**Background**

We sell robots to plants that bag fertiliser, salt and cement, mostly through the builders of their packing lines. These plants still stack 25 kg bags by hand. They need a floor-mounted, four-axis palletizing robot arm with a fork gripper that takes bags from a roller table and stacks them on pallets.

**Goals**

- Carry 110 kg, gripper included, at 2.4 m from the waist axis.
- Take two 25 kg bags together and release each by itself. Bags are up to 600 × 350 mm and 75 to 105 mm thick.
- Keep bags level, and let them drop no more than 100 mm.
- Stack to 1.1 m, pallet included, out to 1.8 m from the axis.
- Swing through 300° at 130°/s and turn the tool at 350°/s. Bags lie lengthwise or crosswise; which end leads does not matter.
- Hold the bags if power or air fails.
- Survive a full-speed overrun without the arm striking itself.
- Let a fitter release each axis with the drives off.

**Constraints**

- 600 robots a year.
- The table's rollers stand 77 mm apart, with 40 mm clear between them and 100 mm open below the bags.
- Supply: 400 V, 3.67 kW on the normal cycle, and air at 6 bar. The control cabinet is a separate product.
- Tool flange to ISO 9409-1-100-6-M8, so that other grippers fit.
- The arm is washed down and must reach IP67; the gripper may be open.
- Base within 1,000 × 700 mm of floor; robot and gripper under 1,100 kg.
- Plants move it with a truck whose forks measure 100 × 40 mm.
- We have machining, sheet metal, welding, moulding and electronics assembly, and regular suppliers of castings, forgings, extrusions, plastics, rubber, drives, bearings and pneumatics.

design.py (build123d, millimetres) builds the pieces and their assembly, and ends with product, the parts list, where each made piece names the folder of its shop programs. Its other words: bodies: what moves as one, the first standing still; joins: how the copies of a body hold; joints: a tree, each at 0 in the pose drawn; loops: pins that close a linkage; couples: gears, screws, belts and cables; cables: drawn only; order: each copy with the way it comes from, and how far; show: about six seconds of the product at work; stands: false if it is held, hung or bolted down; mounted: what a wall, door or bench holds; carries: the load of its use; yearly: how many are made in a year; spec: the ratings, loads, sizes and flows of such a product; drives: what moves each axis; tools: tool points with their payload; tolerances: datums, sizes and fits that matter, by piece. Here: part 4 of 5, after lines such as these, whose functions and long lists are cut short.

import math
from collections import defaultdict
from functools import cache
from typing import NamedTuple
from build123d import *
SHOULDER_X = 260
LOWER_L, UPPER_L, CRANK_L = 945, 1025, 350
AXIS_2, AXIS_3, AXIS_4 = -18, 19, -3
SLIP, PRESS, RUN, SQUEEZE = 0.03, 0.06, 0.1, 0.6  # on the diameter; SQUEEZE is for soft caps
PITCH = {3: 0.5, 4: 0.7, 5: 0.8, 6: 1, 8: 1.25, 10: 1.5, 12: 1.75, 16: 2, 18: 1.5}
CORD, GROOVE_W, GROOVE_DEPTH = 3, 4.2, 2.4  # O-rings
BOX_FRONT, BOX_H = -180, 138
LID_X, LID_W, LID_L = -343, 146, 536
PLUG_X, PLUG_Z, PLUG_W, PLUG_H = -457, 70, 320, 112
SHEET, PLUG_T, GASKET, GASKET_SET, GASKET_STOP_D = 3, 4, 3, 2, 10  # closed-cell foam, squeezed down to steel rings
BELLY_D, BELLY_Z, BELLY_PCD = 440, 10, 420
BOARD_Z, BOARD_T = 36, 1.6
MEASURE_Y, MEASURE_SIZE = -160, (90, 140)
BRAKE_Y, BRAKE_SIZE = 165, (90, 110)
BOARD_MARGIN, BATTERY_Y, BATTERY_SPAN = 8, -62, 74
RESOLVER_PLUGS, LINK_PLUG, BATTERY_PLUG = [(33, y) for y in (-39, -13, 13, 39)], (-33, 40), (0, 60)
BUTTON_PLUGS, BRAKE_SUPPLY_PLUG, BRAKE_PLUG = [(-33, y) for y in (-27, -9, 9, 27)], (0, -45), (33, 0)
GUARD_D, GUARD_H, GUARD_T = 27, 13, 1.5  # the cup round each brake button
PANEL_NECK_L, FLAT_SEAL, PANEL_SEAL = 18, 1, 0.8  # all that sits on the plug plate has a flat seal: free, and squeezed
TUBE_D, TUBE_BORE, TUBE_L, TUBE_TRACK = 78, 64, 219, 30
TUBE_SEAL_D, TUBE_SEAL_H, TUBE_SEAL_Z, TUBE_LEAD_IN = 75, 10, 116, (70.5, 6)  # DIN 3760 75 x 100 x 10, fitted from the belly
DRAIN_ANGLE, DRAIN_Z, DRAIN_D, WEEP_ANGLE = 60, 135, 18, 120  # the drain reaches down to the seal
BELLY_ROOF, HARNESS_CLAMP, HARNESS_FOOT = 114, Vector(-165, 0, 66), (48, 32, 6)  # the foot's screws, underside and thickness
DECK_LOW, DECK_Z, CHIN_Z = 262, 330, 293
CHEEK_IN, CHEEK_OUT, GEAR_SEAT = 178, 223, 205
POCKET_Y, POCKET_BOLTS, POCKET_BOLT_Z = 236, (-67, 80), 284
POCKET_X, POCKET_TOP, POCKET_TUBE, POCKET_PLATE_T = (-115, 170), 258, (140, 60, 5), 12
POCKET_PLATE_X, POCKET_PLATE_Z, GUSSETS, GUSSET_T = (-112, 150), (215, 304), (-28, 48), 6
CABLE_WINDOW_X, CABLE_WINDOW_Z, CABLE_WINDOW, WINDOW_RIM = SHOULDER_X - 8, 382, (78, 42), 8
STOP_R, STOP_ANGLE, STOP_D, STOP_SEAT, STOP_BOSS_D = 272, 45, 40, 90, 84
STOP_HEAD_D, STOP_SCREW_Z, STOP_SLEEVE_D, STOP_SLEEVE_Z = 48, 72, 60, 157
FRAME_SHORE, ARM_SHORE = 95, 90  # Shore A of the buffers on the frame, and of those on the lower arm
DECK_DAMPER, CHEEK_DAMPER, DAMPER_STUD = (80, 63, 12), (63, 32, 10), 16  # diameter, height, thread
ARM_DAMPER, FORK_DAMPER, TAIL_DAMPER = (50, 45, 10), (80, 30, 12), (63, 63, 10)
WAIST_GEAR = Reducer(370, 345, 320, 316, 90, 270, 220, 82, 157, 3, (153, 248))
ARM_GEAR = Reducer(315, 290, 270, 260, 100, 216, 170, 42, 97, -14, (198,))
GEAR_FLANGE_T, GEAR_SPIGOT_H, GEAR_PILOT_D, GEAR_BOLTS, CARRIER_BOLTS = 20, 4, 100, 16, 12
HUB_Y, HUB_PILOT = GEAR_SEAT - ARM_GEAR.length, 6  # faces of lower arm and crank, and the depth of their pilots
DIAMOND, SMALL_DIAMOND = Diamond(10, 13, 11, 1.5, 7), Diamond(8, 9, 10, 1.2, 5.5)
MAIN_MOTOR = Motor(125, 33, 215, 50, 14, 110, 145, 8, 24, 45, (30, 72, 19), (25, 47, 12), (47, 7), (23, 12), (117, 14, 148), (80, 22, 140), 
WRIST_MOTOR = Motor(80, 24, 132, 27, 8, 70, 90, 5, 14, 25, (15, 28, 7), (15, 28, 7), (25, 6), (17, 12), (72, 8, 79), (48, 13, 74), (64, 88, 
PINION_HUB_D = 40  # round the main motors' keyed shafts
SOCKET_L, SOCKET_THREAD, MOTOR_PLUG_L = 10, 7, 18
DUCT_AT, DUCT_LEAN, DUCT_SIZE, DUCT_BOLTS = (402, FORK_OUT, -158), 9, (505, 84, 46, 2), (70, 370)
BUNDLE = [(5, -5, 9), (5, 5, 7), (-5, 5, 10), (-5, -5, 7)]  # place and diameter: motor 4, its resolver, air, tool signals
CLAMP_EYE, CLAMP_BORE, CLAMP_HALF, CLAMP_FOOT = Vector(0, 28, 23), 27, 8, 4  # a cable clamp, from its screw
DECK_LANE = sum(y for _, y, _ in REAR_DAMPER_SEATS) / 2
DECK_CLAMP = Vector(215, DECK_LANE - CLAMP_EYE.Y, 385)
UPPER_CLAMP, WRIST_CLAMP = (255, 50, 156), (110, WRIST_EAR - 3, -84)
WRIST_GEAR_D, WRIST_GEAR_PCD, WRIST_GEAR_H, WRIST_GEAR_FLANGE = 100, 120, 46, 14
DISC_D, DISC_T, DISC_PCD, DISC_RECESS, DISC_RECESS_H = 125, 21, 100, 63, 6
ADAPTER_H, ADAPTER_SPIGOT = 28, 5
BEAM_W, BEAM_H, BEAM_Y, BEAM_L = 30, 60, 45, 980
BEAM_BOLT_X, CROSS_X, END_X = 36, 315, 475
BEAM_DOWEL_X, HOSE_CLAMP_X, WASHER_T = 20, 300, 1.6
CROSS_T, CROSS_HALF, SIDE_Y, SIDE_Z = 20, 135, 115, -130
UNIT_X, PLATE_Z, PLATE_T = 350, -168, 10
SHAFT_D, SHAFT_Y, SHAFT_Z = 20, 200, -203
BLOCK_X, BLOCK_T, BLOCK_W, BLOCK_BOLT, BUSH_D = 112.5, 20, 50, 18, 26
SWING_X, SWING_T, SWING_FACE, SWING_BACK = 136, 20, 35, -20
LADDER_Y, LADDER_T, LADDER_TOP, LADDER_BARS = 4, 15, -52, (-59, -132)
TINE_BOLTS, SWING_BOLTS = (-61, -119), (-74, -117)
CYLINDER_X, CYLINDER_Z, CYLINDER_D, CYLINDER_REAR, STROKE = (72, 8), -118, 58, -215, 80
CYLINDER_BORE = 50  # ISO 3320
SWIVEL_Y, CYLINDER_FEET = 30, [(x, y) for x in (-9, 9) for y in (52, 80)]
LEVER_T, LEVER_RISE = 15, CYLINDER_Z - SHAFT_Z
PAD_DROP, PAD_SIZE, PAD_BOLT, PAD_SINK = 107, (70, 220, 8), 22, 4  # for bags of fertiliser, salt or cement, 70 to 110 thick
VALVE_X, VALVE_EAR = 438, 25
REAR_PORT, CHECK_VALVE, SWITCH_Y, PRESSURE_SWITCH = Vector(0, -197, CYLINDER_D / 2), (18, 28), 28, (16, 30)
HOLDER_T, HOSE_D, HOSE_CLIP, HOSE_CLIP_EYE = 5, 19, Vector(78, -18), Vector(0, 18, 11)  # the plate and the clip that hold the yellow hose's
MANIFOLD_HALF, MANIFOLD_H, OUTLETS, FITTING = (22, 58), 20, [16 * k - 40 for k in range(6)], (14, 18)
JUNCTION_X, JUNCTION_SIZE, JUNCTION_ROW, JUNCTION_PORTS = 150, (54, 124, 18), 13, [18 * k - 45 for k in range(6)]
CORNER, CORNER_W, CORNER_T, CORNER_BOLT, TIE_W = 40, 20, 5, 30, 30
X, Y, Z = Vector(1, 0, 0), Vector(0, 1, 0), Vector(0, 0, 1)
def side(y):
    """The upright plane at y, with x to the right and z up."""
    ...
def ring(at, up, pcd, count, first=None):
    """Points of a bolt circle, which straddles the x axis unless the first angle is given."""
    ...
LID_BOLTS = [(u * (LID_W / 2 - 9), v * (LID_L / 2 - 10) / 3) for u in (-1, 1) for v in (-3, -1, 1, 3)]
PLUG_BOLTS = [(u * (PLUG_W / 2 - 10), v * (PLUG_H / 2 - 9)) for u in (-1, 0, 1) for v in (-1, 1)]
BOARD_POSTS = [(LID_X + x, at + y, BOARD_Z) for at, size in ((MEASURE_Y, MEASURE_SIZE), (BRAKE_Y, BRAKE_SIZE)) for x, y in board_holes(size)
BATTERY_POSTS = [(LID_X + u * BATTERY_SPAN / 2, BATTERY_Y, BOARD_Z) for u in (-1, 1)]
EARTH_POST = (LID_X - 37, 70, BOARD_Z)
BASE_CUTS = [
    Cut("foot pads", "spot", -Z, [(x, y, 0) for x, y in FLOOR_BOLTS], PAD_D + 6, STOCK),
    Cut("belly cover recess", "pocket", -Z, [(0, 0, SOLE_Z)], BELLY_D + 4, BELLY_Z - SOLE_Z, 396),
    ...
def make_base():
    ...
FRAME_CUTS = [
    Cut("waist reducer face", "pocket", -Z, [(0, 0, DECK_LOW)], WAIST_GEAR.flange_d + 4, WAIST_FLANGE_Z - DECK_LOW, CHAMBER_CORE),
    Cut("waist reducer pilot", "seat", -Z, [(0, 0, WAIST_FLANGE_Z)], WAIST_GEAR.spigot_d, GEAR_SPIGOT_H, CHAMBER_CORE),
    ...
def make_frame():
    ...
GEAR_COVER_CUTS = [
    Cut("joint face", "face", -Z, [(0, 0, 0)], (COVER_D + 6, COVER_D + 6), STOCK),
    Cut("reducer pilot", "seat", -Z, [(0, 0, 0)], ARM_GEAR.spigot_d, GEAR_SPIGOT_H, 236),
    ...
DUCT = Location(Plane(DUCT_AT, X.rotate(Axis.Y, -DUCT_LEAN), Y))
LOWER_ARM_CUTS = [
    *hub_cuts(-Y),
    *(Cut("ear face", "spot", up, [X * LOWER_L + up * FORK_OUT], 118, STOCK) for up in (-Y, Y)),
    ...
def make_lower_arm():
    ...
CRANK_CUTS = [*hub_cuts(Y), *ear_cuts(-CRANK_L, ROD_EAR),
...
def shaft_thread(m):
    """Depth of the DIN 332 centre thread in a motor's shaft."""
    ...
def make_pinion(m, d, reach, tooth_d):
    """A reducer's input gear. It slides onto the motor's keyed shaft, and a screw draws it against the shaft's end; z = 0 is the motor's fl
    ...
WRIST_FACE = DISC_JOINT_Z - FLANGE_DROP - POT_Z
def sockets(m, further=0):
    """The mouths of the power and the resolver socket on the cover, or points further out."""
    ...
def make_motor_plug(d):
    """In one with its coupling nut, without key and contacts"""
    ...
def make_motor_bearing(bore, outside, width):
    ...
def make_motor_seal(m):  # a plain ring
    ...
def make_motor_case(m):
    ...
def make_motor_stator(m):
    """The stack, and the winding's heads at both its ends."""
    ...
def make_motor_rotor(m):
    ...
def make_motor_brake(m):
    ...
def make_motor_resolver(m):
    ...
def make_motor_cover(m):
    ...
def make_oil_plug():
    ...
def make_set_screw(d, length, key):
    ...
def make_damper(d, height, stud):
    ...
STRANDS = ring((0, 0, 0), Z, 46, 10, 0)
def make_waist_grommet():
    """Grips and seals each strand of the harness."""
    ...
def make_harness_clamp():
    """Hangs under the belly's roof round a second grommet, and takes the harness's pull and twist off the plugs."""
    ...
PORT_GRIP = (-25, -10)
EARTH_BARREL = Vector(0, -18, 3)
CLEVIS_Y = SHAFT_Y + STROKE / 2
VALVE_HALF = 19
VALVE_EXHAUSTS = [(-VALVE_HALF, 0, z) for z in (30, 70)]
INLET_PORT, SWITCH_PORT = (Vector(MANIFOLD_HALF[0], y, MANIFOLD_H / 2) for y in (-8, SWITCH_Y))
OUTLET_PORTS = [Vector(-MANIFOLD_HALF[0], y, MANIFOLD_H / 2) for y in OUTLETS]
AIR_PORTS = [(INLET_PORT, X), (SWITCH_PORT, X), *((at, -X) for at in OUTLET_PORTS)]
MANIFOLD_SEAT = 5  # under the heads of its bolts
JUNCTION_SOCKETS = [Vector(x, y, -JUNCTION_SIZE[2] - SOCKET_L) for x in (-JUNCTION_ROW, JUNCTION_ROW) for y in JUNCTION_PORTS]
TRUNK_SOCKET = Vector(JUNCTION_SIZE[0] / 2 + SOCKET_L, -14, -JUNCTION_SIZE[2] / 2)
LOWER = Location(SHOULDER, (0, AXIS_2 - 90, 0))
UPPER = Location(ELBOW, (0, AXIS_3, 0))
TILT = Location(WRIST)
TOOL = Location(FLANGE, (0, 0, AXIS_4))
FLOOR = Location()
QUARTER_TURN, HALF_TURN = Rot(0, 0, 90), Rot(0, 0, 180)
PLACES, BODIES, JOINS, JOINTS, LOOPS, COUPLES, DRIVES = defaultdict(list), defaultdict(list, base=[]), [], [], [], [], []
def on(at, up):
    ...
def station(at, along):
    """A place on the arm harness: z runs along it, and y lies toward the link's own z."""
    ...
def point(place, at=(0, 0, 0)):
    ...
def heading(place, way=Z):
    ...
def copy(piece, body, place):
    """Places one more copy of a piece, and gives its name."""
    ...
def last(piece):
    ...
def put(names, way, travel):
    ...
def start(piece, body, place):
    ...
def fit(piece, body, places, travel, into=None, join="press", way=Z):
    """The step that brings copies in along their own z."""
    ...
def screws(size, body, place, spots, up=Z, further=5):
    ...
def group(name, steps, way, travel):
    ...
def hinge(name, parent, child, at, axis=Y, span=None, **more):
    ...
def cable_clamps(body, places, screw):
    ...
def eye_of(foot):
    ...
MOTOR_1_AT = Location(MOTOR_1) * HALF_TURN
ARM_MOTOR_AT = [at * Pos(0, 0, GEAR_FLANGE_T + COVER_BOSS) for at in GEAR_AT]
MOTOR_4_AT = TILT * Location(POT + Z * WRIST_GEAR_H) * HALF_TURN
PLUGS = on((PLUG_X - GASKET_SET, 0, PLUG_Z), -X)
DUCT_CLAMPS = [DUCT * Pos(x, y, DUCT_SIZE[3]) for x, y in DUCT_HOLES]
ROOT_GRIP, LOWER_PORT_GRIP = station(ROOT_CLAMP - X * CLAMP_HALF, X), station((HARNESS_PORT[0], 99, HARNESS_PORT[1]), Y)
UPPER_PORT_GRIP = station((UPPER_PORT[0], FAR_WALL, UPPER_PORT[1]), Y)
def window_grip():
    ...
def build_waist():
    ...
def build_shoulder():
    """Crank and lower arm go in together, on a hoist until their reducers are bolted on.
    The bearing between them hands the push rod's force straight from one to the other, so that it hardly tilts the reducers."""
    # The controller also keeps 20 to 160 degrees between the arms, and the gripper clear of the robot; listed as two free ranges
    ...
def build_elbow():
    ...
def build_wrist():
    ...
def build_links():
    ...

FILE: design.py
def under_cover(name, cover, bolts):
    """A cover's gasket, and the rings that its screws clamp through."""
    seat = cover * Pos(0, 0, -GASKET_SET)
    return [fit(name, "base", [seat], 20), fit("Gasket stop", "base", [seat * Pos(*at) for at in bolts], 20)]


def build_base_electrics():
    face, lid, belly = PLUGS * Pos(0, 0, PLUG_T), Pos(LID_X, 0, BOX_H + GASKET_SET), on(Z * (BELLY_Z - GASKET_SET), -Z)
    seated, in_guard = face * Pos(0, 0, PANEL_SEAL), face * Pos(0, 0, PANEL_SEAL + GUARD_T)
    round_parts = [("Air inlet", [(AIR_X, 0)], face), ("Tool socket", [(TOOL_X, 0)], face), ("Resolver socket", [(RESOLVER_X, 0)], face), ("Brake button", BUTTONS, in_guard)]
    panel = [start("Plug plate", "base", PLUGS), fit("Socket gasket", "base", [face * Pos(POWER_X, 0)], 10), fit("Power socket", "base", [seated * Pos(POWER_X, 0)], 25),
             screws("Screw M4x10", "base", seated, [(POWER_X + x, y, 4) for x, y in POWER_BOLTS]),
             fit("Panel seal", "base", [face * Pos(*at) for at in BUTTONS], 10), fit("Button guard", "base", [seated * Pos(*at) for at in BUTTONS], 10),
             fit("Panel seal", "base", [seat * Pos(*at) for _, spots, seat in round_parts for at in spots], 20),
             *(fit(piece, "base", [seat * Pos(*at, PANEL_SEAL) for at in spots], 40) for piece, spots, seat in round_parts),
             *(fit("Panel nut", "base", [PLUGS * on(at, -Z)], 15) for _, spots, _ in round_parts for at in spots)]
    return [fit("Measuring board", "base", [Pos(LID_X, MEASURE_Y, BOARD_Z)], 120), fit("Brake board", "base", [Pos(LID_X, BRAKE_Y, BOARD_Z)], 120),
            fit("Battery", "base", [Pos(LID_X, BATTERY_Y, BOARD_Z)], 120),
            screws("Screw M4x10", "base", FLOOR, [Vector(p) + Z * BOARD_T for p in BOARD_POSTS] + [Vector(p) + Z * 3 for p in BATTERY_POSTS], further=110),
            fit("Earth lug", "base", [Pos(*EARTH_POST)], 120), screws("Screw M5x12", "base", FLOOR, [Vector(EARTH_POST) + Z], further=110),
            *under_cover("Plug gasket", PLUGS, PLUG_BOLTS), *group("plug plate", panel, -X, 50),
            screws("Button screw M6x16", "base", face, PLUG_BOLTS),
            *under_cover("Lid gasket", lid, LID_BOLTS), fit("Base lid", "base", [lid], 20),
            screws("Button screw M6x16", "base", lid * Pos(0, 0, SHEET), LID_BOLTS),
            *under_cover("Belly gasket", belly, BELLY_BOLTS), fit("Belly cover", "base", [belly], 20),
            screws("Button screw M6x16", "base", belly * Pos(0, 0, SHEET), BELLY_BOLTS)]


def build_fork_pocket(name, v):
    """A fork-lift pocket, MAG welded."""
    back = v * (POCKET_Y + POCKET_PLATE_T)
    steps = [start("Pocket tube", "frame", Pos(0, back + v * POCKET_TUBE[0] / 2, POCKET_TOP - POCKET_TUBE[1] / 2)),
             fit("Pocket plate", "frame", [Location(side(max(back, v * POCKET_Y)))], 20, last("Pocket tube"), "weld", Z * v),
             fit("Gusset", "frame", [Location(Plane((x - v * GUSSET_T / 2, back, POCKET_TOP), Y * v, X * v)) for x in GUSSETS], 60, last("Pocket tube"), "weld", Y)]
    JOINS.extend([gusset, last("Pocket plate"), "weld"] for gusset in steps[-1]["put"])
    return [*group(name, steps, Y * v, 60), screws("Screw M16x35", "frame", FLOOR, [(x, back, POCKET_BOLT_Z) for x in POCKET_BOLTS], Y * v)]


UNITS, SIDES = (("inner", -1), ("outer", 1)), (("left", 1), ("right", -1))


def fork_place(u, v):
    return TOOL * Pos(u * UNIT_X, v * SHAFT_Y, SHAFT_Z) * Rot(0, 0, 90 - 90 * v)


def cylinder_place(u, v):
    return fork_place(u, v) * Pos(u * v * CYLINDER_X[v < 0], -SHAFT_Y, LEVER_RISE)


def build_comb(name, fork):
    """The combs go on last, when no screw is left to drive behind them."""
    comb = [start("Tine carrier", name, fork * on(Y * LADDER_Y, Y) * HALF_TURN), fit("Tine", name, [fork * Pos(x, 0, 0) for x in TINE_X], 20, way=-Y),
            screws("Button screw M5x25", name, fork, [(x, LADDER_Y + LADDER_T, z) for x in TINE_X for z in TINE_BOLTS], Y)]
    return [{"group": f"{name} comb", "steps": comb}, {"put": [f"@{name} comb"], "path": [heading(fork, -Y) * 10, heading(TOOL, X - Z) * 110]},
            screws("Button screw M6x30", name, fork, [(x, SWING_FACE, z) for x in (-SWING_X, SWING_X) for z in SWING_BOLTS], Y)]


def build_fork(name, u, v):
    """A fork's shaft, blocks and lever, and the cylinder that swings it. u: which unit; v: which side."""
    fork = fork_place(u, v)
    lever_x = u * v * CYLINDER_X[v < 0]
    across = lambda x, thickness: fork * on(X * (x - thickness / 2), X)
    steps = [start("Fork shaft", name, fork * Rot(0, 90 * u, 0)), fit("Lever", name, [across(lever_x, LEVER_T)], 240),
             fit("Dowel 8x40", name, [fork * on((lever_x, -20, 0), Y)], 45, last("Lever")),
             fit("Lever bush", name, [across(lever_x, LEVER_T) * Pos(STROKE / 2, LEVER_RISE)], 20, last("Lever"))]
    for end in (-1, 1):
        block = fork * on(X * (end * (BLOCK_X - BLOCK_T / 2)), X * end)
        steps += group(f"{name} block {end}", [start("Bearing block", "tool", block), fit("Bush", "tool", [block * Pos(0, 0, BLOCK_T)], 25, last("Bearing block"))], heading(block), 50)
        steps += [fit("Swing arm", name, [across(end * SWING_X, SWING_T)], 25, way=Z * end),
                  fit("Swing pin", name, [fork * on((end * SWING_X, SWING_FACE, 0), Y)], 60, last("Swing arm"))]
        JOINS.append([last("Swing pin"), last("Fork shaft"), "press"])
    steps += [fit("Collar", name, [fork * on((x, SWING_FACE, 0), Y) for x in (-SWING_X, SWING_X)], 10),
              screws("Button screw M6x16", name, fork, [(x, SWING_FACE + COLLAR_T, 0) for x in (-SWING_X, SWING_X)], Y)]
    cylinder = cylinder_place(u, v)
    swivel, piston = name.replace("fork", "barrel"), name.replace("fork", "cylinder")
    unit = [copy("Cylinder barrel", swivel, cylinder), copy("Cylinder rod", piston, cylinder), copy("Cylinder bracket", "tool", cylinder)]
    hinge(swivel, "tool", swivel, point(cylinder, Y * SWIVEL_Y), heading(fork, X))
    JOINTS.append({"name": piston, "type": "slide", "on": swivel, "moves": piston, "at": point(cylinder), "axis": heading(cylinder, -Y),
                   "range": [0, STROKE], "after": {"shoulder": -AXIS_2}})  # folded up, the robot stands in the open forks' way
    DRIVES.append({"joint": piston, "by": unit[:2], "rated": 985, "peak": 1175, "speed": 300})  # opening and shutting at 6 bar
    hinge(name, "tool", name, point(fork), heading(fork, X))
    LOOPS.append({"between": [name, piston], "at": point(cylinder, Y * CLEVIS_Y), "axis": heading(fork, X)})
    return [*group(name, steps, -Z, 150),
            screws("Screw M6x25", "tool", fork, [(x, y, PLATE_Z - SHAFT_Z) for x in (-BLOCK_X, BLOCK_X) for y in (-BLOCK_BOLT, BLOCK_BOLT)]),
            put(unit, Z, 80), screws("Screw M6x20", "tool", cylinder, [(x, y, PLATE_Z - PLATE_T - CYLINDER_Z) for x, y in CYLINDER_FEET], -Z),
            fit("Dowel 10x32", piston, [cylinder * on((-16, CLEVIS_Y, 0), X)], 35, unit[1])]


def build_unit(name, u):
    """One gripper unit: its plate with two forks is screwed under a cross plate, and the press pad then covers those screws."""
    under = TOOL * Pos(u * UNIT_X, 0, PLATE_Z - PLATE_T)
    pad = f"{name} pad"
    plate = start("Unit plate", "tool", under if u > 0 else under * Pos(0, 0, PLATE_T) * Rot(0, 180, 0))
    unit = [copy("Pad cylinder", "tool", under), copy("Pad slide", pad, under)]
    JOINTS.append({"name": pad, "type": "slide", "on": "tool", "moves": pad, "at": point(under, Z * -40), "axis": -Z, "range": [-28, 22]})
    DRIVES.append({"joint": pad, "by": unit, "rated": 245, "peak": 290, "speed": 300})
    bench = [plate, put(unit, -Z, 20), screws("Screw M6x20", "tool", under, [(x, y, PLATE_T) for x, y in PAD_CYLINDER_BOLTS]),
             *(step for hand, v in SIDES for step in build_fork(f"{name} {hand} fork", u, v))]
    face = under * on(Z * -PAD_DROP, -Z)
    return [*group(f"{name} unit", bench, -Z, 120),
            screws("Screw M8x30", "tool", TOOL, [(u * CROSS_X, y, PLATE_Z - PLATE_T) for y in (-CROSS_FOOT, CROSS_FOOT)], -Z),
            fit("Press pad", pad, [face], 10), screws("Button screw M6x12", pad, face * Pos(0, 0, -PAD_SINK), PAD_BOLTS)]


BEAM_Z = -ADAPTER_H - BEAM_H / 2
MANIFOLD, JUNCTION = Vector(END_X, 0, HOLDER_T - ADAPTER_H), Vector(JUNCTION_X, 0, -ADAPTER_H - BEAM_H)
VALVES = [(VALVE_X, -1), (VALVE_X, 1), (PAD_VALVE_X, 1)]


def valve_place(u, x, v):
    """A valve on a long beam's outer side, with its ports toward the gripper's end."""
    return TOOL * Location(Plane((u * x, v * (BEAM_Y + BEAM_W / 2), BEAM_Z), X * u, Y * v))


def build_supply():
    """The gripper's end of the arch."""
    manifold, box = TOOL * Pos(MANIFOLD), TOOL * Pos(JUNCTION)
    return [fit("Pressure switch", "tool", [manifold * on(SWITCH_PORT, X)], 12), fit("Inlet fitting", "tool", [manifold * on(INLET_PORT, X)], 12),
            fit("Outlet fitting", "tool", [manifold * on(at, -X) for at in OUTLET_PORTS], 12),
            fit("Hose clip", "tool", [manifold * Pos(HOSE_CLIP)], 20), screws("Screw M5x12", "tool", manifold, [HOSE_CLIP + Z * 2]),
            fit("Junction box", "tool", [box], 20, way=-Z),
            screws("Button screw M5x25", "tool", box, [(0, y, -JUNCTION_SIZE[2]) for y in (-BEAM_Y, BEAM_Y)], -Z),
            fit("Tool plug", "tool", [box * on(TRUNK_SOCKET, X)], 15), fit("Lead plug", "tool", [box * on(at, -Z) for at in JUNCTION_SOCKETS], 15)]


def build_gripper():
    crosses = [TOOL * on((u * (CROSS_X - CROSS_T / 2), 0, PLATE_Z), X * u) for u in (-1, 1)]
    tie = TOOL * Pos(0, 0, SIDE_Z + BEAM_H / 2)
    steps = [start("Cross plate", "tool", crosses[0]), fit("Side beam", "tool", [TOOL * Pos(0, y, SIDE_Z) for y in (-SIDE_Y, SIDE_Y)], 20, way=X),
             fit("Cross plate", "tool", crosses[1:], 20), *(screws("Screw M8x30", "tool", at * Pos(0, 0, -CROSS_SINK), SIDE_BOLTS) for at in crosses),
             fit("Tie bar", "tool", [tie], 20), screws("Screw M6x20", "tool", tie, TIE_BAR.cuts[0].spots)]
    for name, u in UNITS:
        end = Vector(u * END_X, 0, BEAM_Z - BEAM_H)
        steps += [*build_unit(name, u),
                  fit("Spacer", "tool", [TOOL * Pos(u * END_X, y, PLATE_Z) for y in (-BEAM_Y, BEAM_Y)], 90),
                  fit("End beam", "tool", [TOOL * Location(end, (0, 0, 90))], 90),
                  *(fit("Beam cap", "tool", [TOOL * on(end + up * CROSS_HALF, up)], 12, last("End beam")) for up in (-Y, Y))]
    near, far = (TOOL * turn * Pos(0, -BEAM_Y, BEAM_Z) for turn in (FLOOR, HALF_TURN))
    clamps = [near * on((x, BEAM_W / 2, 0), Y) * HALF_TURN for x in (-HOSE_CLAMP_X, HOSE_CLAMP_X)]
    cross_bolts = [Vector(x, y, -ADAPTER_H) for x in (-CROSS_X, CROSS_X) for y in (-BEAM_Y, BEAM_Y)]
    steps += [*group("near beam", [start("Long beam", "tool", near), *cable_clamps("tool", clamps, "Button screw M6x12")], Z, 20),
              fit("Long beam", "tool", [far], 20), fit("Washer M8", "tool", [TOOL * Pos(p) for p in cross_bolts], 10),
              screws("Screw M8x80", "tool", TOOL, [p + Z * WASHER_T for p in cross_bolts]),
              fit("Hose holder", "tool", [TOOL * Pos(MANIFOLD - Z * HOLDER_T)], 20), fit("Manifold", "tool", [TOOL * Pos(MANIFOLD)], 20),
              *(screws(f"Screw M8x{160 + z}", "tool", TOOL, [(x, y, z - ADAPTER_H) for y in (-BEAM_Y, BEAM_Y)])
                for x, z in ((-END_X, 0), (END_X, HOLDER_T + MANIFOLD_SEAT))),
              fit("Lock nut M8", "tool", [TOOL * on((x, y, PLATE_Z - PLATE_T), -Z) for x in (-END_X, END_X) for y in (-BEAM_Y, BEAM_Y)], 25)]
    for turn in (FLOOR, HALF_TURN):
        corner = TOOL * turn * Pos(0, BEAM_Y + BEAM_W / 2, BEAM_Z - BEAM_H / 2)
        steps += [fit("Corner bracket", "tool", [corner * Pos(x, 0, 0) for x in CORNER_X], BEAM_H + 10),
                  *(screws(size, "tool", corner, [X * x + leg * CORNER_BOLT + up * CORNER_T for x in CORNER_X], up)
                    for size, leg, up in (("Button screw M6x16", Y, Z), ("Button screw M6x12", Z, Y)))]
    for valve in (valve_place(u, x, v) for u in (-1, 1) for x, v in VALVES):
        steps += [fit("Valve", "tool", [valve], 20), screws("Screw M5x12", "tool", valve, [(x, 0, 5) for x in (-VALVE_EAR, VALVE_EAR)]),
                  fit("Silencer", "tool", [valve * on(at, -X) for at in VALVE_EXHAUSTS], 12)]
    steps += build_supply()
    steps += [fit("Check valve", f"{name} {hand} barrel", [cylinder_place(u, v) * Pos(REAR_PORT)], 12) for name, u in UNITS for hand, v in SIDES]
    seats = [TOOL * on((x, y, -ADAPTER_H - BEAM_H), -Z) for x, y in BEAM_BOLTS]
    return [fit("Small diamond pin", "tool", [TOOL * on(X * (DISC_PCD / 2), -Z) * QUARTER_TURN], 15, "Turning disc-1"),
            fit("Adapter", "tool", [TOOL], 20, way=-Z),
            screws("Screw M8x30", "tool", TOOL, ring(Z * (ADAPTER_SINK - ADAPTER_H), Z, DISC_PCD, 6), -Z),
            fit("Dowel 8x20", "tool", [TOOL * on(Vector(p) + Z * 12, -Z) for p in BEAM_DOWELS], 20, "Adapter-1"), *group("gripper", steps, -Z, 30),
            fit("Washer M8", "tool", seats, 10), fit("Screw M8x75", "tool", [seat * Pos(0, 0, WASHER_T) for seat in seats], 80),
            *(step for name, u in UNITS for hand, v in SIDES for step in build_comb(f"{name} {hand} fork", fork_place(u, v)))]


# Screws, ring nuts and dowels go in with medium locking compound, which also seals open threads; the reducers' screws are grade 12.9.
ORDER = [*build_waist(), *build_shoulder(), *build_elbow(), *build_wrist(), *build_links(), *build_base_electrics(),
         *build_fork_pocket("right pocket", -1), *build_fork_pocket("left pocket", 1), *build_gripper()]


# ---------------------------------------------------------------- harness and hoses

def way(body, place, *stations):
    """Points of a cable on one body, each with its direction."""
    return [[body, point(place, at), heading(place, Vector(along).normalized())] for at, along in stations]


def cable(d, through, finish="black rubber"):
    return {"d": d, "finish": finish, "through": through}


# From the harness clamp the strands lie loose round the belly and up the tube: about 1 m of each shares the waist's 165 degrees
SLACK_LOOP = [((-95, -55, 56), (0.4, -1, 0)), ((18, -155, 48), X), ((130, -45, 46), Y), ((130, 65, 44), Y), ((65, 130, 44), -X), ((0, 65, 44), -Y)]


def through_waist(k):
    """Strand k of ten: along the base's tunnel, through the clamp, round the slack loop and up the cable tube."""
    lay = STRANDS[k]
    middle = [*((HARNESS_CLAMP + X * x, X) for x in (-85, 10)), *SLACK_LOOP]
    return [*way("base", FLOOR, *((Vector(at) + Z.cross(Vector(along)).normalized() * lay.X + Z * lay.Y, along) for at, along in middle),
                 (lay + Z * (DECK_Z - 2 - TUBE_L), Z)), *way("frame", FLOOR, (lay + Z * DECK_Z, Z))]

def along_arms(k):
    """Strand k of the arm harness, from the deck to the wrist. Between two grips it loops past each joint's axis, with slack for the whole range."""
    def free(*stations):
        return [station(at, along) for at, along in stations]

    def held(grip, ends=(-CLAMP_HALF, CLAMP_HALF)):
        return [grip * Pos(0, 0, z) for z in ends]

    in_duct = DUCT_SIZE[3] + CLAMP_EYE.Z
    links = [("frame", FLOOR, [*free(((70, DECK_LANE, DECK_CLAMP.Z + CLAMP_EYE.Z), X)), *held(eye_of(Pos(DECK_CLAMP))), *free(((364, -36, 498), (0, 0.1, 1)))]),
             ("lower arm", LOWER, [*held(ROOT_GRIP), *free(((150, -5, -80), X), ((285, 10, -92), X)), *held(LOWER_PORT_GRIP, PORT_GRIP),
                                   *free((point(DUCT, (-8, -26, 36)), heading(DUCT, Vector(1, 0.9, 0)))), *held(eye_of(DUCT_CLAMPS[0])), *held(eye_of(DUCT_CLAMPS[1])),
                                   *free((point(DUCT, (DUCT_SIZE[0] - 50, 0, in_duct)), heading(DUCT, X)), ((LOWER_L - 5, 142, -26), (1, 0, 0.15)))]),
             ("upper arm", UPPER, [*free(((25, 135, 100), (1, -0.1, 0.8))), *held(eye_of(on(UPPER_CLAMP, Y))), *free(((310, 92, 136), (1, 0.1, 0))), *held(window_grip()),
                                   *free(((430, -10, 90), (1, 0, -0.3)), ((600, 0, 62), (1, 0, -0.15)), ((850, -8, 36), X)), *held(UPPER_PORT_GRIP)]),
             ("wrist", TILT, [*free(((5, 130, -30), (1, 0, -0.9))), *held(eye_of(on(WRIST_CLAMP, Y)))])]
    return [[body, point(link * at, BUNDLE[k][:2]), heading(link * at)] for body, link, stations in links for at in stations]


def into_motor(body, place, m, k):
    return way(body, place, (sockets(m, MOTOR_PLUG_L)[k], Y))


HOSE_END = MANIFOLD + HOSE_CLIP + HOSE_CLIP_EYE


def arch(aside=0):
    """From the conduit fitting through the clip on the gripper. It bows to the far side, with slack for a quarter turn each way"""
    return [*way("wrist", TILT * Pos(0, aside), (CONDUIT + Z * 26, Z), ((370, -50, 378), (1, 0.3, 0)), ((495, 20, 330), (1, 0.3, -0.7)), ((720, 110, 190), (1, 0.3, -0.8))),
            *way("tool", TOOL * Pos(0, aside), ((665, 80, 80), (0, -0.35, -1)), *((HOSE_END + X * x, -X) for x in (CLAMP_HALF, -CLAMP_HALF)))]


POWER_BACK = PLUG_T + PANEL_SEAL - 18
GAP_EYE = Vector(0, BEAM_W / 2 - BEAM_Y + CLAMP_EYE.Z, BEAM_Z + CLAMP_EYE.Y)  # the line of the two clamps between the long beams
TRUNK_WAY = [*((MANIFOLD + (x, 4, MANIFOLD_H + 5), -X) for x in (MANIFOLD_HALF[0], -MANIFOLD_HALF[0])), ((408, 0, -20), (-1, 0, -1)), ((365, -5, -40), -X),
             *((GAP_EYE + (HOSE_CLAMP_X + x, 0, -8), -X) for x in (CLAMP_HALF, -CLAMP_HALF)), (JUNCTION + TRUNK_SOCKET + X * MOTOR_PLUG_L, -X)]


def robot_cables():
    board_top, runs = BOARD_Z + BOARD_T, []
    for k, d in enumerate((12, 7)):  # power with brake; resolver
        sources = [way("base", PLUGS, ((POWER_X - 27 + 18 * n, 5, POWER_BACK), -Z)) if k == 0 else
                   way("base", FLOOR, ((LID_X + x, MEASURE_Y + y, board_top), Z), ((LID_X + 45, -55, 72 + 8 * n), Y))
                   for n, (x, y) in enumerate(RESOLVER_PLUGS)]
        runs.append(cable(d, [*sources[0], *through_waist(2 - k),
                              *way("frame", FLOOR, ((44, 60, 376 - 12 * k), (0.7, 1, 0)), ((60, 185, 386 - 12 * k), (-0.2, 1, 0.2)), ((-33 + 24 * k, 272, 485), Z)),
                              *into_motor("frame", MOTOR_1_AT, MAIN_MOTOR, k)]))
        for n, v, strand in ((1, -1, 7), (2, 1, 4)):
            x, plug = SHOULDER_X + 2 - 18 * k, point(ARM_MOTOR_AT[n - 1], sockets(MAIN_MOTOR, MOTOR_PLUG_L)[k])
            deck = [((at, DECK_LANE + v * aside, 386 - 12 * k), along) for at, aside, along in ((75, 8, X), (168, 32, (1, v * 1.3, 0)))]
            runs.append(cable(d, [*sources[n], *through_waist(strand - k),
                                  *way("frame", FLOOR, *deck, ((x, v * (CHEEK_IN - 8), CABLE_WINDOW_Z), Y * v), ((x, v * (CHEEK_OUT + 8), CABLE_WINDOW_Z), Y * v),
                                       ((plug.X, plug.Y - v * 45, 408), (0, v, 0.15)), (plug - Z * 45, Z)),
                                  *into_motor("frame", ARM_MOTOR_AT[n - 1], MAIN_MOTOR, k)]))
        runs.append(cable(9 - 2 * k, [*sources[3], *through_waist(9 - k), *along_arms(k), *way("wrist", TILT, ((198 + 20 * k, 116, -10), Z)),
                                      *into_motor("wrist", MOTOR_4_AT, WRIST_MOTOR, k)]))
    behind = lambda x, y=0: way("base", PLUGS, ((x, y, PLUG_T + PANEL_SEAL - PANEL_NECK_L), -Z))
    onto = lambda board_y, x, y: way("base", FLOOR, ((LID_X + x, board_y + y, board_top), -Z))
    regulator = REGULATOR + Y * 15
    return [*runs,
            cable(10, [*behind(AIR_X), *through_waist(5), *along_arms(2),
                       *way("wrist", TILT, ((270, 85, -20), (0.5, -0.5, 1)), ((292, -30, 90), (0.3, -0.6, 1)), (regulator - Z * 16, Z))]),
            cable(7, [*behind(TOOL_X), *way("base", FLOOR, ((LID_X, -45, PLUG_Z), (1, 0.8, 0))), *through_waist(0), *along_arms(3),
                      *way("wrist", TILT, ((256, 85, -40), (0.5, -0.5, 1)), ((296, -10, 16), (0.2, -1, 0.4)), (WRIST_SOCKET - Z * PANEL_NECK_L, Z))]),
            cable(7, [*way("wrist", TILT, (WRIST_SOCKET + Z * (WRIST_SOCKET_H + MOTOR_PLUG_L), Z), ((316, -66, 215), Z), (CONDUIT + (0, 4, -10), Z)), *arch(4),
                      *way("tool", TOOL, *TRUNK_WAY)]),
            cable(8, [*way("wrist", TILT, (regulator - X * 15, -X), (CONDUIT + (0, -3.5, -10), Z)), *arch(-3.5),
                      *way("tool", TOOL, (MANIFOLD + INLET_PORT + X * FITTING[1], -X))], "#b8742c plastic"),
            cable(4, way("base", PLUGS, ((POWER_X + 9, -9, POWER_BACK), -Z)) + way("base", FLOOR, (EARTH_BARREL + EARTH_POST, Y)), "green plastic"),
            cable(6, behind(RESOLVER_X) + onto(MEASURE_Y, *LINK_PLUG)),
            cable(3, way("base", FLOOR, ((LID_X, BATTERY_Y, BOARD_Z + 22), Z), ((LID_X, BATTERY_Y - 20, BOARD_Z + 42), -Y)) + onto(MEASURE_Y, *BATTERY_PLUG)),
            cable(7, way("base", PLUGS, ((POWER_X - 27, -9, POWER_BACK), -Z)) + way("base", FLOOR, ((LID_X, BRAKE_Y - 85, 76), Y)) + onto(BRAKE_Y, *BRAKE_SUPPLY_PLUG)),
            cable(7, way("base", PLUGS, ((POWER_X - 9, -9, POWER_BACK), -Z)) + way("base", FLOOR, ((LID_X + 25, BRAKE_Y - 60, 86), Y)) + onto(BRAKE_Y, *BRAKE_PLUG)),
            *(cable(4, behind(*at) + onto(BRAKE_Y, *plug)) for at, plug in zip(BUTTONS, BUTTON_PLUGS))]


HOSE_Z = 10 - ADAPTER_H


def valve_port(u, x, v, z):
    """Out of a valve's side, and back over its top."""
    return [*way("tool", valve_place(u, x, v), ((VALVE_HALF, 0, z), X)),
            *way("tool", TOOL, ((u * (x + 44), v * (60 + z), BEAM_Z + 25), Z), ((u * (x + 19), v * (60 + z), BEAM_Z + 50), -X * u))]


def along_gap(lane, lift, start, end):
    """Between the long beams from x = start to end: through the clamps, and under the adapter."""
    dips = [(u * x, z) for u in (-1, 1) for x, z in ((HOSE_CLAMP_X + CLAMP_HALF, 0), (HOSE_CLAMP_X - CLAMP_HALF, 0), (85, -18))]
    passed = sorted((dip for dip in dips if min(start, end) < dip[0] < max(start, end)), reverse=end < start)
    return way("tool", TOOL, *((GAP_EYE + (x, lane, z + lift), X * (end - start)) for x, z in passed))


def over_beam(u, x, v, lift):
    return way("tool", TOOL, ((u * (x - 32), v * 47, HOSE_Z + lift), -Y * v))


def to_manifold(u, x, v, outlet):
    """A valve's air tube. The outer forks' valves lie next to the manifold; the others' tubes come along the gap."""
    fitting = way("tool", TOOL, (MANIFOLD + OUTLET_PORTS[outlet] - X * FITTING[1], X))
    if u < 0:
        return over_beam(u, x, v, -4) + along_gap(7 * (outlet - 2), 6, -x, END_X) + fitting
    if x == VALVE_X:
        return way("tool", TOOL, ((x - 24, v * 60, HOSE_Z + 7), -Y * v)) + fitting
    return over_beam(u, x, v, -4) + way("tool", TOOL, ((x, OUTLETS[outlet], HOSE_Z - 4), X)) + fitting


def to_junction(u, x, port):
    """A lead along the gap, down beside the junction box, and up into its plug; each unit has a row of sockets."""
    y = JUNCTION_PORTS[port]
    plug, drop = JUNCTION + JUNCTION_SOCKETS[port + 6 * (u < 0)] - Z * MOTOR_PLUG_L, JUNCTION_X - 50 + 8 * u
    return [*along_gap(y / 4.5, -1, u * x, u * 100 + 20 if u > 0 else 0),
            *way("tool", TOOL, ((drop + 34 * u, y / 2, BEAM_Z - 4), -X * u), ((drop, y / 2, JUNCTION.Z - 8), -Z),
                 (((drop + plug.X) / 2, y * 0.9, plug.Z - (plug.X - drop) / 2), X), (plug, Z))]


def gripper_hoses():
    runs = [cable(28, arch()[:3], "black plastic"), cable(HOSE_D, arch()[2:], "#c9ad55 plastic")]  # sleeves round the air tube and the signal cable
    runs.append(cable(3, [*way("tool", TOOL * Pos(MANIFOLD + SWITCH_PORT), (X * PRESSURE_SWITCH[1], X), ((42, -5, 10), (0, -0.5, 1)), ((26, -12, 17), -X),
                               ((-50, -12, 14), -X), ((-90, -12, -14), (-1, 0, -1))), *to_junction(1, END_X, 2)]))
    port_z = CYLINDER_Z + CYLINDER_D / 2
    for (unit, u), outlets in zip(UNITS, ((1, 2, 3), (0, 5, 4))):
        for (x, v), outlet, port in zip(VALVES, outlets, (0, 3, 5)):
            runs += [cable(6, valve_port(u, x, v, 20) + to_manifold(u, x, v, outlet), "white plastic"),
                     cable(4, valve_port(u, x, v, 98) + over_beam(u, x - 8, v, 2) + to_junction(u, x, port))]  # air, and the coil's lead
            if x == VALVE_X:
                at, body = u * (UNIT_X + CYLINDER_X[v > 0]), f"{unit} {'right' if v > 0 else 'left'} barrel"
                ends = [[((at - u * 14, v * 45, HOSE_Z + 14), -Y * v), ((at, v * 5, port_z), -Z)],
                        [((at - u * 6, v * 165, HOSE_Z + 2), Y * v), ((at, -v * REAR_PORT.Y, port_z + CHECK_VALVE[1]), -Z)]]
                runs.append(cable(4, [*way("tool", valve_place(u, x, v), ((VALVE_HALF, 10 * u * v, 42), X)),  # the check valve's pilot
                                      *way("tool", TOOL, ((u * (x + 55), v * 150, BEAM_Z - 12), Y * v)),
                                      *way(body, TOOL, ((at + u * CHECK_VALVE[0] / 2, -v * REAR_PORT.Y, port_z + 16), -X * u))], "white plastic"))
                runs.append(cable(3, [*way(body, TOOL, ((at - u * 19, v * 75, CYLINDER_Z + 19), (-u, 0, 1))),  # the end switches
                                      *way("tool", TOOL, ((at - u * 30, v * 75, BEAM_Z), Z)), *over_beam(u, abs(at) + 2, v, -4), *to_junction(u, x, port + 1)]))
            else:
                body = "tool"
                ends = [[((u * 205, 50 + y, HOSE_Z + 12), -Y), ((u * 235, y, -90), (0.4 * u, 0, -1)), ((u * 268, 28 + y, PLATE_Z - 5), -Z),
                         ((u * (UNIT_X - 30), 20 + y, z), X * u)] for y, z in ((0, -205), (9, -232))]
            runs += [cable(6, valve_port(u, x, v, z) + way("tool", TOOL, *end[:-1]) + way(body, TOOL, end[-1]), "white plastic")
                     for z, end in zip((42, 64), ends)]
    return runs


# ---------------------------------------------------------------- bill of materials

WHITE, BLACK, ALUMINIUM = "#c4c5c4 paint", "black paint", "aluminium"


def thread(d, at, up, length, male=False, pitch=None):
    return {"male": male, "d": d, "pitch": pitch or PITCH[d], "from": Vector(at), "to": Vector(at) - up * length}


def made(material, finish, cuts=(), outside=()):
    """A made piece, with the threads that are planned in it."""
    threads = [thread(cut.d, at, cut.up, abs(cut.depth)) for cut in cuts if cut.kind == "tap" for at in cut.spots]
    threads += [thread(d, Z * z0, Z, z0 - z1, True, pitch) for d, pitch, z0, z1 in outside]
    return {"material": material, "finish": finish, **({"threads": threads} if threads else {})}


def carrier_seat(at, up, pin):
    """Tolerances of a face that takes a reducer's carrier: the diamond pin's hole is placed from the pilot, in the same set-up."""
    r = GEAR_PILOT_D / 2
    return {"datums": [at + X * (r + 10), at + X * r - up * (HUB_PILOT / 2)],
            "features": [{"at": at + pin - up * (DIAMOND.shank / 2), "size": "H7", "position": 0.1}]}


def unit_parts(name, parts):
    """Parts of a bought unit: piece -> (grams, finish, threads ...)."""
    return {piece: {"bought": name, "grams": grams, "finish": finish, **({"threads": threads} if threads else {})} for piece, (grams, finish, *threads) in parts.items()}


def single(piece, name, *part):
    return unit_parts(name, {piece: part})


def damper(piece, size, shore, grams, finish="#7d8382 plastic"):
    d, height, stud = size
    return single(piece, f"polyurethane buffer {d} x {height}, {shore} Shore A, with M{stud} stud", grams, finish, thread(stud, (0, 0, 0), Z, DAMPER_STUD, True))


def socket_threads(m):
    return [thread(d, at, -Y, SOCKET_THREAD + 2, True, 1) for d, at in zip(m.sockets, sockets(m))]


def shaft_end(m):
    return thread(m.screw, Z * -m.shaft_l, -Z, shaft_thread(m))


def motor_plug(piece, d, rating, grams):
    return single(piece, f"keyed circular plug M{d} x 1, IP67, {rating}", grams, "nickel", thread(d, Z * -SOCKET_THREAD, -Z, SOCKET_THREAD, pitch=1))


IRON, CAST_ALUMINIUM, WROUGHT = "ductile iron", "aluminium A356", "aluminium 6061-T6"
ALLOY, S235, S355 = "alloy steel 42CrMo4", "mild steel S235", "structural steel S355"
# The rims where a machined face runs out into cast skin, and the ends of the profiles and the duct, are broken 0.2 to 0.5 by hand before the coat.
MADE = {
    "Base": made(IRON, WHITE, BASE_CUTS), "Frame": made(IRON, WHITE, FRAME_CUTS), "Gear cover": made(IRON, WHITE, GEAR_COVER_CUTS),
    "Lower arm": made(IRON, WHITE, LOWER_ARM_CUTS), "Crank": made(IRON, WHITE, CRANK_CUTS), "Push rod": made(IRON, WHITE, PUSH_ROD_CUTS),
    "Upper arm": made(IRON, WHITE, UPPER_ARM_CUTS), "Rocker": made(CAST_ALUMINIUM, WHITE, ROCKER_CUTS),
    "Tilt housing": made(CAST_ALUMINIUM, WHITE, TILT_HOUSING_CUTS), "Link eye": made("cast steel", WHITE),
    "Lower link tube": made(S355, WHITE), "Upper link tube": made(S355, WHITE),
    "Journal": made(ALLOY, "steel"), "Wrist journal": made(ALLOY, "steel"), "Elbow journal": made(ALLOY, "steel", outside=ELBOW_JOURNAL.thread),
    "Rocker journal": made(ALLOY, "steel", ROCKER_JOURNAL_CUTS, ROCKER_JOURNAL.thread), "Link pin": made(ALLOY, "zinc steel", LINK_PIN_CUTS),
    "Stop pin": made(ALLOY, "zinc steel"), "Crank pin": made(ALLOY, "steel"), "Cable tube": made("steel C45", "steel"),
    "Turning disc": made("steel C45", "blackened steel", TURNING_DISC_CUTS), "Pivot cap": made("TPU", "#c4c5c4 plastic"), "Elbow cap": made("TPU", "#c4c5c4 plastic"),
    "Base lid": made(S235, WHITE), "Plug plate": made(S235, WHITE, PLUG_PLATE.cuts), "Belly cover": made(S235, WHITE),
    "Lid gasket": made("foam", "black rubber"), "Plug gasket": made("foam", "black rubber"), "Belly gasket": made("foam", "black rubber"),
    "Pocket tube": made(S235, BLACK), "Pocket plate": made(S235, BLACK), "Gusset": made(S235, BLACK),
    "Cable duct": made("steel DC01", WHITE), "Hose bracket": made(S355, WHITE), "Gland tab": made(S355, WHITE), "Socket tab": made(S355, WHITE),
    "Measuring board": made("FR4", "green plastic"), "Brake board": made("FR4", "green plastic"),
    "Adapter": made(WROUGHT, BLACK, ADAPTER_CUTS), "Long beam": made("aluminium 6063-T6", ALUMINIUM, LONG_BEAM_CUTS),
    "Side beam": made("aluminium 6063-T6", ALUMINIUM, SIDE_BEAM_CUTS), "End beam": made("aluminium 6063-T6", ALUMINIUM),
    "Cross plate": made(WROUGHT, ALUMINIUM, CROSS_PLATE.cuts), "Unit plate": made(WROUGHT, ALUMINIUM), "Spacer": made(WROUGHT, ALUMINIUM),
    "Bearing block": made(WROUGHT, ALUMINIUM, BEARING_BLOCK.cuts), "Fork shaft": made(ALLOY, "zinc steel"),
    "Swing arm": made(WROUGHT, ALUMINIUM), "Collar": made(WROUGHT, ALUMINIUM), "Lever": made("steel C45", "zinc steel"),
    "Tine carrier": made(WROUGHT, ALUMINIUM, LADDER.cuts), "Tine": made("stainless steel 304", "stainless steel", TINE_CUTS),
    "Press pad": made(WROUGHT, ALUMINIUM), "Tie bar": made(WROUGHT, ALUMINIUM, TIE_BAR.cuts), "Hose holder": made(S235, "zinc steel", HOSE_HOLDER.cuts),
}
PAINTED_OVER = ("Screw M12x55", "Screw M8x25")
PANEL_NECK, PORT_NECK = thread(16, (0, 0, 0), Z, PANEL_NECK_L, True, 1.5), thread(10, (0, 0, 0), Z, 7, True, 1)
BOUGHT = {
    **unit_parts("hollow cycloidal reducer 162:1, 2500 Nm, with centre gear and main bearings", {
        "Waist reducer case": (17000, WHITE), "Waist main bearing": (1800, "steel"), "Waist lip seal": (200, "black rubber"),
        "Waist reducer carrier": (28000, "steel", *(thread(12, p, -Z, 28) for p in ring(Z * -WAIST_GEAR.length, Z, WAIST_GEAR.carrier_pcd, CARRIER_BOLTS))),
        "Centre gear": (6000, "steel"), "Waist pinion": (375, "steel"), "Waist cycloid disc": (4600, "steel"), "Waist eccentric shaft": (450, "steel")}),
    **unit_parts("cycloidal reducer 201:1, 3100 Nm, with main bearings for 7000 Nm of tilt", {
        "Arm reducer case": (12000, WHITE), "Arm reducer carrier": (18000, "steel"), "Arm main bearing": (1400, "steel"),
        "Arm lip seal": (150, "black rubber"), "Arm pinion": (400, "steel"), "Arm cycloid disc": (3900, "steel"), "Arm eccentric shaft": (460, "steel")}),
    **unit_parts("cycloidal reducer 57:1, 245 Nm, with main bearings and motor flange", {
        "Wrist reducer case": (2000, WHITE, *(thread(5, p, Z, 11) for p in ring(Z * WRIST_GEAR_H, Z, WRIST_MOTOR.pcd, 4))),
        "Wrist reducer carrier": (1900, "steel", *(thread(8, p + Z * WRIST_FACE, -Z, 17) for p in DISC_BOLTS)), "Wrist pinion": (70, "steel")}),
    **unit_parts("AC servo motor 400 V 5 kW, 17 Nm up to 2800 rpm, 4500 rpm at most, with shaft seal, 24 V brake and resolver", {  # a 6306 takes the pinion's side force
        "Main motor case": (2300, WHITE), "Main motor stator": (5400, "copper"), "Main motor rotor": (5000, "steel", shaft_end(MAIN_MOTOR)),
        "Main motor brake": (1600, "blackened steel"), "Main motor resolver": (250, "steel"),
        "Main motor cover": (700, WHITE, *socket_threads(MAIN_MOTOR)), "Main motor bearing": (350, "steel"),
        "Main motor rear bearing": (80, "steel"), "Main motor lip seal": (15, "black rubber")}),
    **unit_parts("AC servo motor 400 V 1.2 kW, 3.2 Nm up to 3600 rpm, 4500 rpm at most, with shaft seal, 24 V brake and resolver", {
        "Wrist motor case": (600, WHITE), "Wrist motor stator": (1000, "copper"), "Wrist motor rotor": (950, "steel", shaft_end(WRIST_MOTOR)),
        "Wrist motor brake": (430, "blackened steel"), "Wrist motor resolver": (100, "steel"),
        "Wrist motor cover": (250, WHITE, *socket_threads(WRIST_MOTOR)), "Wrist motor bearing": (17, "steel"),
        "Wrist motor rear bearing": (17, "steel"), "Wrist motor lip seal": (3, "black rubber")}),
    **unit_parts("tapered roller bearing 32008 X, 40 x 68 x 19", {"Pivot bearing cup": (90, "steel"), "Pivot bearing cone": (185, "steel")}),
    **unit_parts("tapered roller bearing 32010 X, 50 x 80 x 20", {"Elbow bearing cup": (120, "steel"), "Elbow bearing cone": (255, "steel")}),
    **unit_parts("sealed double-row cylindrical roller bearing SL04 5005-PP, 25 x 47 x 30", {
        "Link bearing outer ring": (100, "steel"), "Link bearing inner ring": (140, "steel")}),
    **unit_parts("sealed spherical roller bearing BS2-2208, 40 x 80 x 28", {"Support bearing outer ring": (250, "steel"), "Support bearing inner ring": (320, "steel")}),
    **unit_parts(f"pneumatic cylinder, bore {CYLINDER_BORE}, stroke 80, 10 bar, cushioned, with swivel bracket, clevis and end switches", {
        "Cylinder barrel": (750, ALUMINIUM, thread(10, REAR_PORT, Z, 10, pitch=1)), "Cylinder rod": (780, "steel"),
        "Cylinder bracket": (180, ALUMINIUM, *(thread(6, (x, y, PLATE_Z - CYLINDER_Z), -Z, 12) for x, y in CYLINDER_FEET))}),
    **unit_parts("guided pneumatic cylinder, bore 25, stroke 50, 10 bar", {
        "Pad cylinder": (650, ALUMINIUM, *(thread(6, (x, y, 0), Z, 14) for x, y in PAD_CYLINDER_BOLTS)),
        "Pad slide": (250, "steel", *(thread(6, (0, y, -PAD_DROP), -Z, 10) for y in (-PAD_BOLT, PAD_BOLT)))}),
    **single("Valve", "5/2 solenoid valve 24 V 3 W, monostable", 260, "black plastic", *(thread(10, at, -X, 10, pitch=1) for at in VALVE_EXHAUSTS)),
    **single("Silencer", "exhaust throttle with silencer M10 x 1", 30, "brass", PORT_NECK),
    **single("Check valve", "pilot-operated check valve M10 x 1, 10 bar, with manual exhaust", 30, "nickel", PORT_NECK),
    **single("Pressure switch", "air pressure switch M10 x 1, 24 V, opens under 4 bar", 25, "nickel", PORT_NECK),
    **single("Manifold", "air distributor block with eight ports M10 x 1, 10 bar", 230, ALUMINIUM, *(thread(10, at, up, 10, pitch=1) for at, up in AIR_PORTS)),
    **single("Inlet fitting", "push-in fitting M10 x 1 for 8 mm tube", 12, "nickel", PORT_NECK),
    **single("Outlet fitting", "push-in fitting M10 x 1 for 6 mm tube", 12, "nickel", PORT_NECK),
    **single("Junction box", "passive junction box, twelve 4-pole M8 sockets and a 19-pole trunk socket, 24 V, IP67", 190, "black plastic",
             thread(TOOL_PLUG_D, TRUNK_SOCKET, X, SOCKET_THREAD + 2, True, 1), *(thread(8, at, -Z, SOCKET_THREAD + 2, True, 1) for at in JUNCTION_SOCKETS)),
    **single("Wrist socket", "keyed circular bulkhead socket, 19 poles, 30 V 2 A, IP67", 35, "nickel", PANEL_NECK,
             thread(TOOL_PLUG_D, Z * WRIST_SOCKET_H, Z, SOCKET_THREAD + 2, True, 1)),
    **motor_plug("Tool plug", TOOL_PLUG_D, "19 poles, 30 V 2 A", 24), **motor_plug("Lead plug", 8, "4 poles, 30 V 3 A", 7),
    **single("Hose clip", "rubber-lined clip DIN 3016, 19 x 15", 10, "zinc steel"),
    **single("Regulator", "air pressure regulator 10 bar with gauge", 150, "black plastic", *(thread(4, X * (u * REGULATOR_BOLT), -Y, 10) for u in (-1, 1))),
    **single("Conduit fitting", "conduit gland M25 x 1.5", 25, "black plastic", thread(CONDUIT_NECK, (0, 0, 0), Z, 14, True, 1.5)),
    **single("Conduit nut", "gland nut M25 x 1.5", 18, "nickel", thread(CONDUIT_NECK, (0, 0, 0), -Z, 6, pitch=1.5)),
    **single("Cable clamp", "hinged cable clamp 27 with foot", 14, "black plastic"),
    **single("Root clamp", "hinged cable clamp 27 with flange", 22, "black plastic"),
    **single("Harness clamp", "hinged harness clamp 64 with foot", 75, "black plastic"),
    **single("Earth lug", "earth ring terminal M5, 4 mm2", 2, "copper"),
    **single("Air inlet", "bulkhead air coupling M16 x 1.5", 50, "brass", PANEL_NECK),
    **single("Tool socket", "keyed circular socket, 19 poles, 30 V 2 A", 40, "nickel", PANEL_NECK),
    **single("Resolver socket", "keyed circular socket, 8 poles, 30 V 2 A", 40, "nickel", PANEL_NECK),
    **single("Brake button", "sealed push button 16 mm, 24 V 3 A", 20, "black plastic", PANEL_NECK),
    **single("Button guard", "protective collar for a 16 mm push button", 8, ALUMINIUM),
    **single("Power socket", "keyed modular heavy-duty socket size 16 B, 500 V 40 A", 320, "grey paint"),
    **motor_plug("Main power plug", MAIN_MOTOR.sockets[0], "6 poles, 630 V 30 A", 45),
    **motor_plug("Wrist power plug", WRIST_MOTOR.sockets[0], "7 poles, 630 V 14 A", 25),
    **motor_plug("Resolver plug", MAIN_MOTOR.sockets[1], "8 poles, screened", 14),
    **single("Battery", "lithium primary battery pack 7.2 V with fuse", 70, "blue plastic"),
    **single("Oil plug", "oil plug M12 with bonded seal", 15, "zinc steel", thread(12, (0, 0, 0), Z, 12, True)),
    **single("Drain plug", "magnetic oil drain valve M12", 60, "blackened steel", thread(12, (0, 0, 0), Z, 12, True)),
    **single("Waist drain plug", "sealing plug DIN 906 M18 x 1.5, taper thread", 17, "zinc steel", thread(DRAIN_D, (0, 0, 0), Z, 10, True)),
    **damper("Damper", ARM_DAMPER, ARM_SHORE, 150, "black plastic"),
    **damper("Cheek damper", CHEEK_DAMPER, FRAME_SHORE, 190), **damper("Deck damper", DECK_DAMPER, FRAME_SHORE, 490),
    **damper("Fork damper", FORK_DAMPER, ARM_SHORE, 290), **damper("Tail damper", TAIL_DAMPER, ARM_SHORE, 300, "black plastic"),
    **single("Ring nut KM12", "lock nut KM12, M60 x 2", 170, "blackened steel", thread(60, (0, 0, 0), -Z, 11, pitch=2)),

    **single("Ring nut KM8", "lock nut KM8, M40 x 1.5", 85, "blackened steel", thread(40, (0, 0, 0), -Z, 9, pitch=1.5)),
    "Sealing cap": {"bought": "bore sealing cap VK 80", "material": "rubber NBR", "finish": WHITE},
    "Stop sleeve": {"bought": "polyurethane buffer sleeve 40 x 60 x 105, 90 Shore A", "material": "TPU", "finish": "black rubber"},
    "Waist grommet": {"bought": "split cable grommet 64, ten ways", "material": "rubber NBR", "finish": "black rubber"},
    "Lower arm grommet": {"bought": "split cable grommet 66, four ways", "material": "rubber NBR", "finish": "black rubber"},
    "Upper arm grommet": {"bought": "split oval cable grommet 70 x 44, four ways", "material": "rubber NBR", "finish": "black rubber"},  # without its lips
    "Window grommet": {"bought": "split oval cable grommet 64 x 48, four ways", "material": "rubber NBR", "finish": "black rubber"},
    "Clamp insert": {"bought": "split cable grommet 27, four ways", "material": "rubber NBR", "finish": "black rubber"},
    "Panel seal": {"bought": "flat sealing washer 16 x 22 x 1", "material": "rubber NBR", "finish": "black rubber"},
    "Socket gasket": {"bought": "flange gasket for a size 16 B housing, 1 thick", "material": "rubber NBR", "finish": "black rubber"},
    "Pivot bearing seal": {"bought": "rotary shaft seal DIN 3760 52 x 72 x 8", "material": "rubber NBR", "finish": "black rubber"},
    "Elbow bearing seal": {"bought": "rotary shaft seal DIN 3760 60 x 85 x 8", "material": "rubber NBR", "finish": "black rubber"},
    "Tube seal": {"bought": "rotary shaft seal DIN 3760 75 x 100 x 10", "material": "rubber NBR", "finish": "black rubber"},  # a plain ring
    "Circlip": {"bought": "circlip DIN 471 47 x 1.75", "material": "spring steel", "finish": "blackened steel", "flexible": True},
    **single("Diamond pin", "hardened diamond locating pin, head 10 f7 x 11, shank 10 p6 x 13", 12, "steel"),
    **single("Small diamond pin", "hardened diamond locating pin, head 8 f7 x 10, shank 8 p6 x 9", 6, "steel"),
    **single("Swing pin", "dowel pin with internal thread ISO 8735 10 x 55", 31, "steel", thread(6, (0, 0, 0), Z, 10)),
    **single("Shim", "precision shim ring 40 x 48 x 0.5", 2, "steel"),
    **single("Elbow shim", "precision shim ring 50 x 56 x 0.5", 2, "steel"),
    **single("Grease nipple", "grease nipple DIN 71412 A, M6 taper thread", 3, "zinc steel", thread(6, (0, 0, 0), Z, 6, True)),
    **single("Gasket stop", "steel spacer 6.4 x 10 x 2", 0.7, "zinc steel"),
    **single("Bush", "flanged sintered bronze bush ISO 2795 20 x 26 x 20", 35, "bronze"),
    **single("Lever bush", "wrapped plain bush ISO 3547 10 x 12 x 15", 4, "bronze"),
    **single("Beam cap", "end cap for a 30 x 60 profile", 6, "black plastic"),  # its ribbed pegs are drawn plain
    **single("Corner bracket", "die-cast corner bracket 40 x 40 x 20 for slotted profile", 28, ALUMINIUM),
    "Washer M8": {"bought": "ISO7089 M8"}, "Set screw M10x25": {"bought": "ISO4026 M10x25"},
    "Lock nut M16": {"bought": "ISO7040 M16"}, "Lock nut M8": {"bought": "ISO7040 M8"}, "Panel nut": {"bought": "ISO4035 M16x1.5"},
    **{name: {"bought": name.replace(kind, standard), "finish": WHITE if name in PAINTED_OVER else finish} for name in PLACES
       for kind, standard, finish in (("Screw", "ISO4762", "zinc steel"), ("Button screw", "ISO7380", "zinc steel"), ("Dowel", "ISO2338", "steel")) if name.startswith(kind)},
    **{name: {"bought": name.replace("O-ring", "ORING") + f"x{CORD}"} for name in PLACES if name.startswith("O-ring")},
}


def copies(name, piece):
    return [place * piece for place in PLACES[name]]


if __name__ == "__main__":
    assembly = Compound(children=[
        *copies("Waist reducer case", make_gear_case(WAIST_GEAR)),  # Waist reducer case
        *copies("Waist reducer carrier", make_gear_carrier(WAIST_GEAR, hollow=True)),  # Waist reducer carrier
        *copies("Waist main bearing", make_gear_ring(WAIST_GEAR, 22)),  # Waist main bearing
        *copies("Waist lip seal", make_gear_ring(WAIST_GEAR, 10)),  # Waist lip seal
        *copies("Waist cycloid disc", make_cycloid_disc(WAIST_GEAR)),  # Waist cycloid disc
        *copies("Waist eccentric shaft", make_eccentric_shaft(WAIST_GEAR)),  # Waist eccentric shaft
        *copies("Centre gear", make_centre_gear()),  # Centre gear
        *copies("Waist pinion", make_pinion(MAIN_MOTOR, PINION_HUB_D, 73, 30)),  # Waist pinion
        *copies("Frame", make_frame()),  # Frame
        *copies("O-ring 307", make_o_ring(307)),  # O-ring 307
        *copies("O-ring 150", make_o_ring(150)),  # O-ring 150
        *copies("O-ring 245", make_o_ring(245)),  # O-ring 245
        *copies("Screw M12x40", make_cap_screw(12, 40)),  # Screw M12x40
        *copies("Stop pin", make_stop_pin()),  # Stop pin
        *copies("Stop sleeve", make_ring(STOP_D - SQUEEZE, STOP_SLEEVE_D, PIN_DROP)),  # Stop sleeve
        *copies("Set screw M10x25", make_set_screw(10, 25, 5)),  # Set screw M10x25
        *copies("Base", make_base()),  # Base
        *copies("Diamond pin", make_diamond_pin(DIAMOND)),  # Diamond pin
        *copies("Small diamond pin", make_diamond_pin(SMALL_DIAMOND)),  # Small diamond pin
        *copies("Tube seal", make_ring(TUBE_SEAL_D - SQUEEZE, GEAR_PILOT_D + SQUEEZE, TUBE_SEAL_H)),  # Tube seal
        *copies("Waist drain plug", make_set_screw(DRAIN_D, 10, 8)),  # Waist drain plug
        *copies("Screw M12x60", make_cap_screw(12, 60)),  # Screw M12x60
        *copies("Cable tube", make_cable_tube()),  # Cable tube
        *copies("Waist grommet", make_waist_grommet()),  # Waist grommet
        *copies("Harness clamp", make_harness_clamp()),  # Harness clamp
        *copies("O-ring 113", make_o_ring(113)),  # O-ring 113
        *copies("Main motor case", make_motor_case(MAIN_MOTOR)),  # Main motor case
        *copies("Main motor stator", make_motor_stator(MAIN_MOTOR)),  # Main motor stator
        *copies("Main motor brake", make_motor_brake(MAIN_MOTOR)),  # Main motor brake
        *copies("Main motor resolver", make_motor_resolver(MAIN_MOTOR)),  # Main motor resolver
        *copies("Main motor cover", make_motor_cover(MAIN_MOTOR)),  # Main motor cover
        *copies("Main motor lip seal", make_motor_seal(MAIN_MOTOR)),  # Main motor lip seal
        *copies("Main motor bearing", make_motor_bearing(*MAIN_MOTOR.bearing)),  # Main motor bearing
        *copies("Main motor rear bearing", make_motor_bearing(*MAIN_MOTOR.rear_bearing)),  # Main motor rear bearing
        *copies("Main motor rotor", make_motor_rotor(MAIN_MOTOR)),  # Main motor rotor
        *copies("Screw M8x25", make_cap_screw(8, 25)),  # Screw M8x25
        *copies("Main power plug", make_motor_plug(MAIN_MOTOR.sockets[0])),  # Main power plug
        *copies("Resolver plug", make_motor_plug(MAIN_MOTOR.sockets[1])),  # Resolver plug
        *copies("Oil plug", make_oil_plug()),  # Oil plug
        *copies("Deck damper", make_damper(*DECK_DAMPER)),  # Deck damper
        *copies("Cheek damper", make_damper(*CHEEK_DAMPER)),  # Cheek damper
        *copies("Damper", make_damper(*ARM_DAMPER)),  # Damper
        *copies("Fork damper", make_damper(*FORK_DAMPER)),  # Fork damper
        *copies("Tail damper", make_damper(*TAIL_DAMPER)),  # Tail damper
        *copies("Crank", make_crank()),  # Crank
        *copies("Lower arm", make_lower_arm()),  # Lower arm
        *copies("Support bearing outer ring", make_support_ring(inner=False)),  # Support bearing outer ring
        *copies("Support bearing inner ring", make_support_ring(inner=True)),  # Support bearing inner ring
        *copies("Crank pin", make_crank_pin()),  # Crank pin
        *copies("Arm reducer case", make_gear_case(ARM_GEAR)),  # Arm reducer case
        *copies("Arm reducer carrier", make_gear_carrier(ARM_GEAR, hollow=False)),  # Arm reducer carrier
        *copies("Arm main bearing", make_gear_ring(ARM_GEAR, 22)),  # Arm main bearing
        *copies("Arm lip seal", make_gear_ring(ARM_GEAR, 10)),  # Arm lip seal
        *copies("Arm cycloid disc", make_cycloid_disc(ARM_GEAR)),  # Arm cycloid disc
        *copies("Arm eccentric shaft", make_eccentric_shaft(ARM_GEAR)),  # Arm eccentric shaft
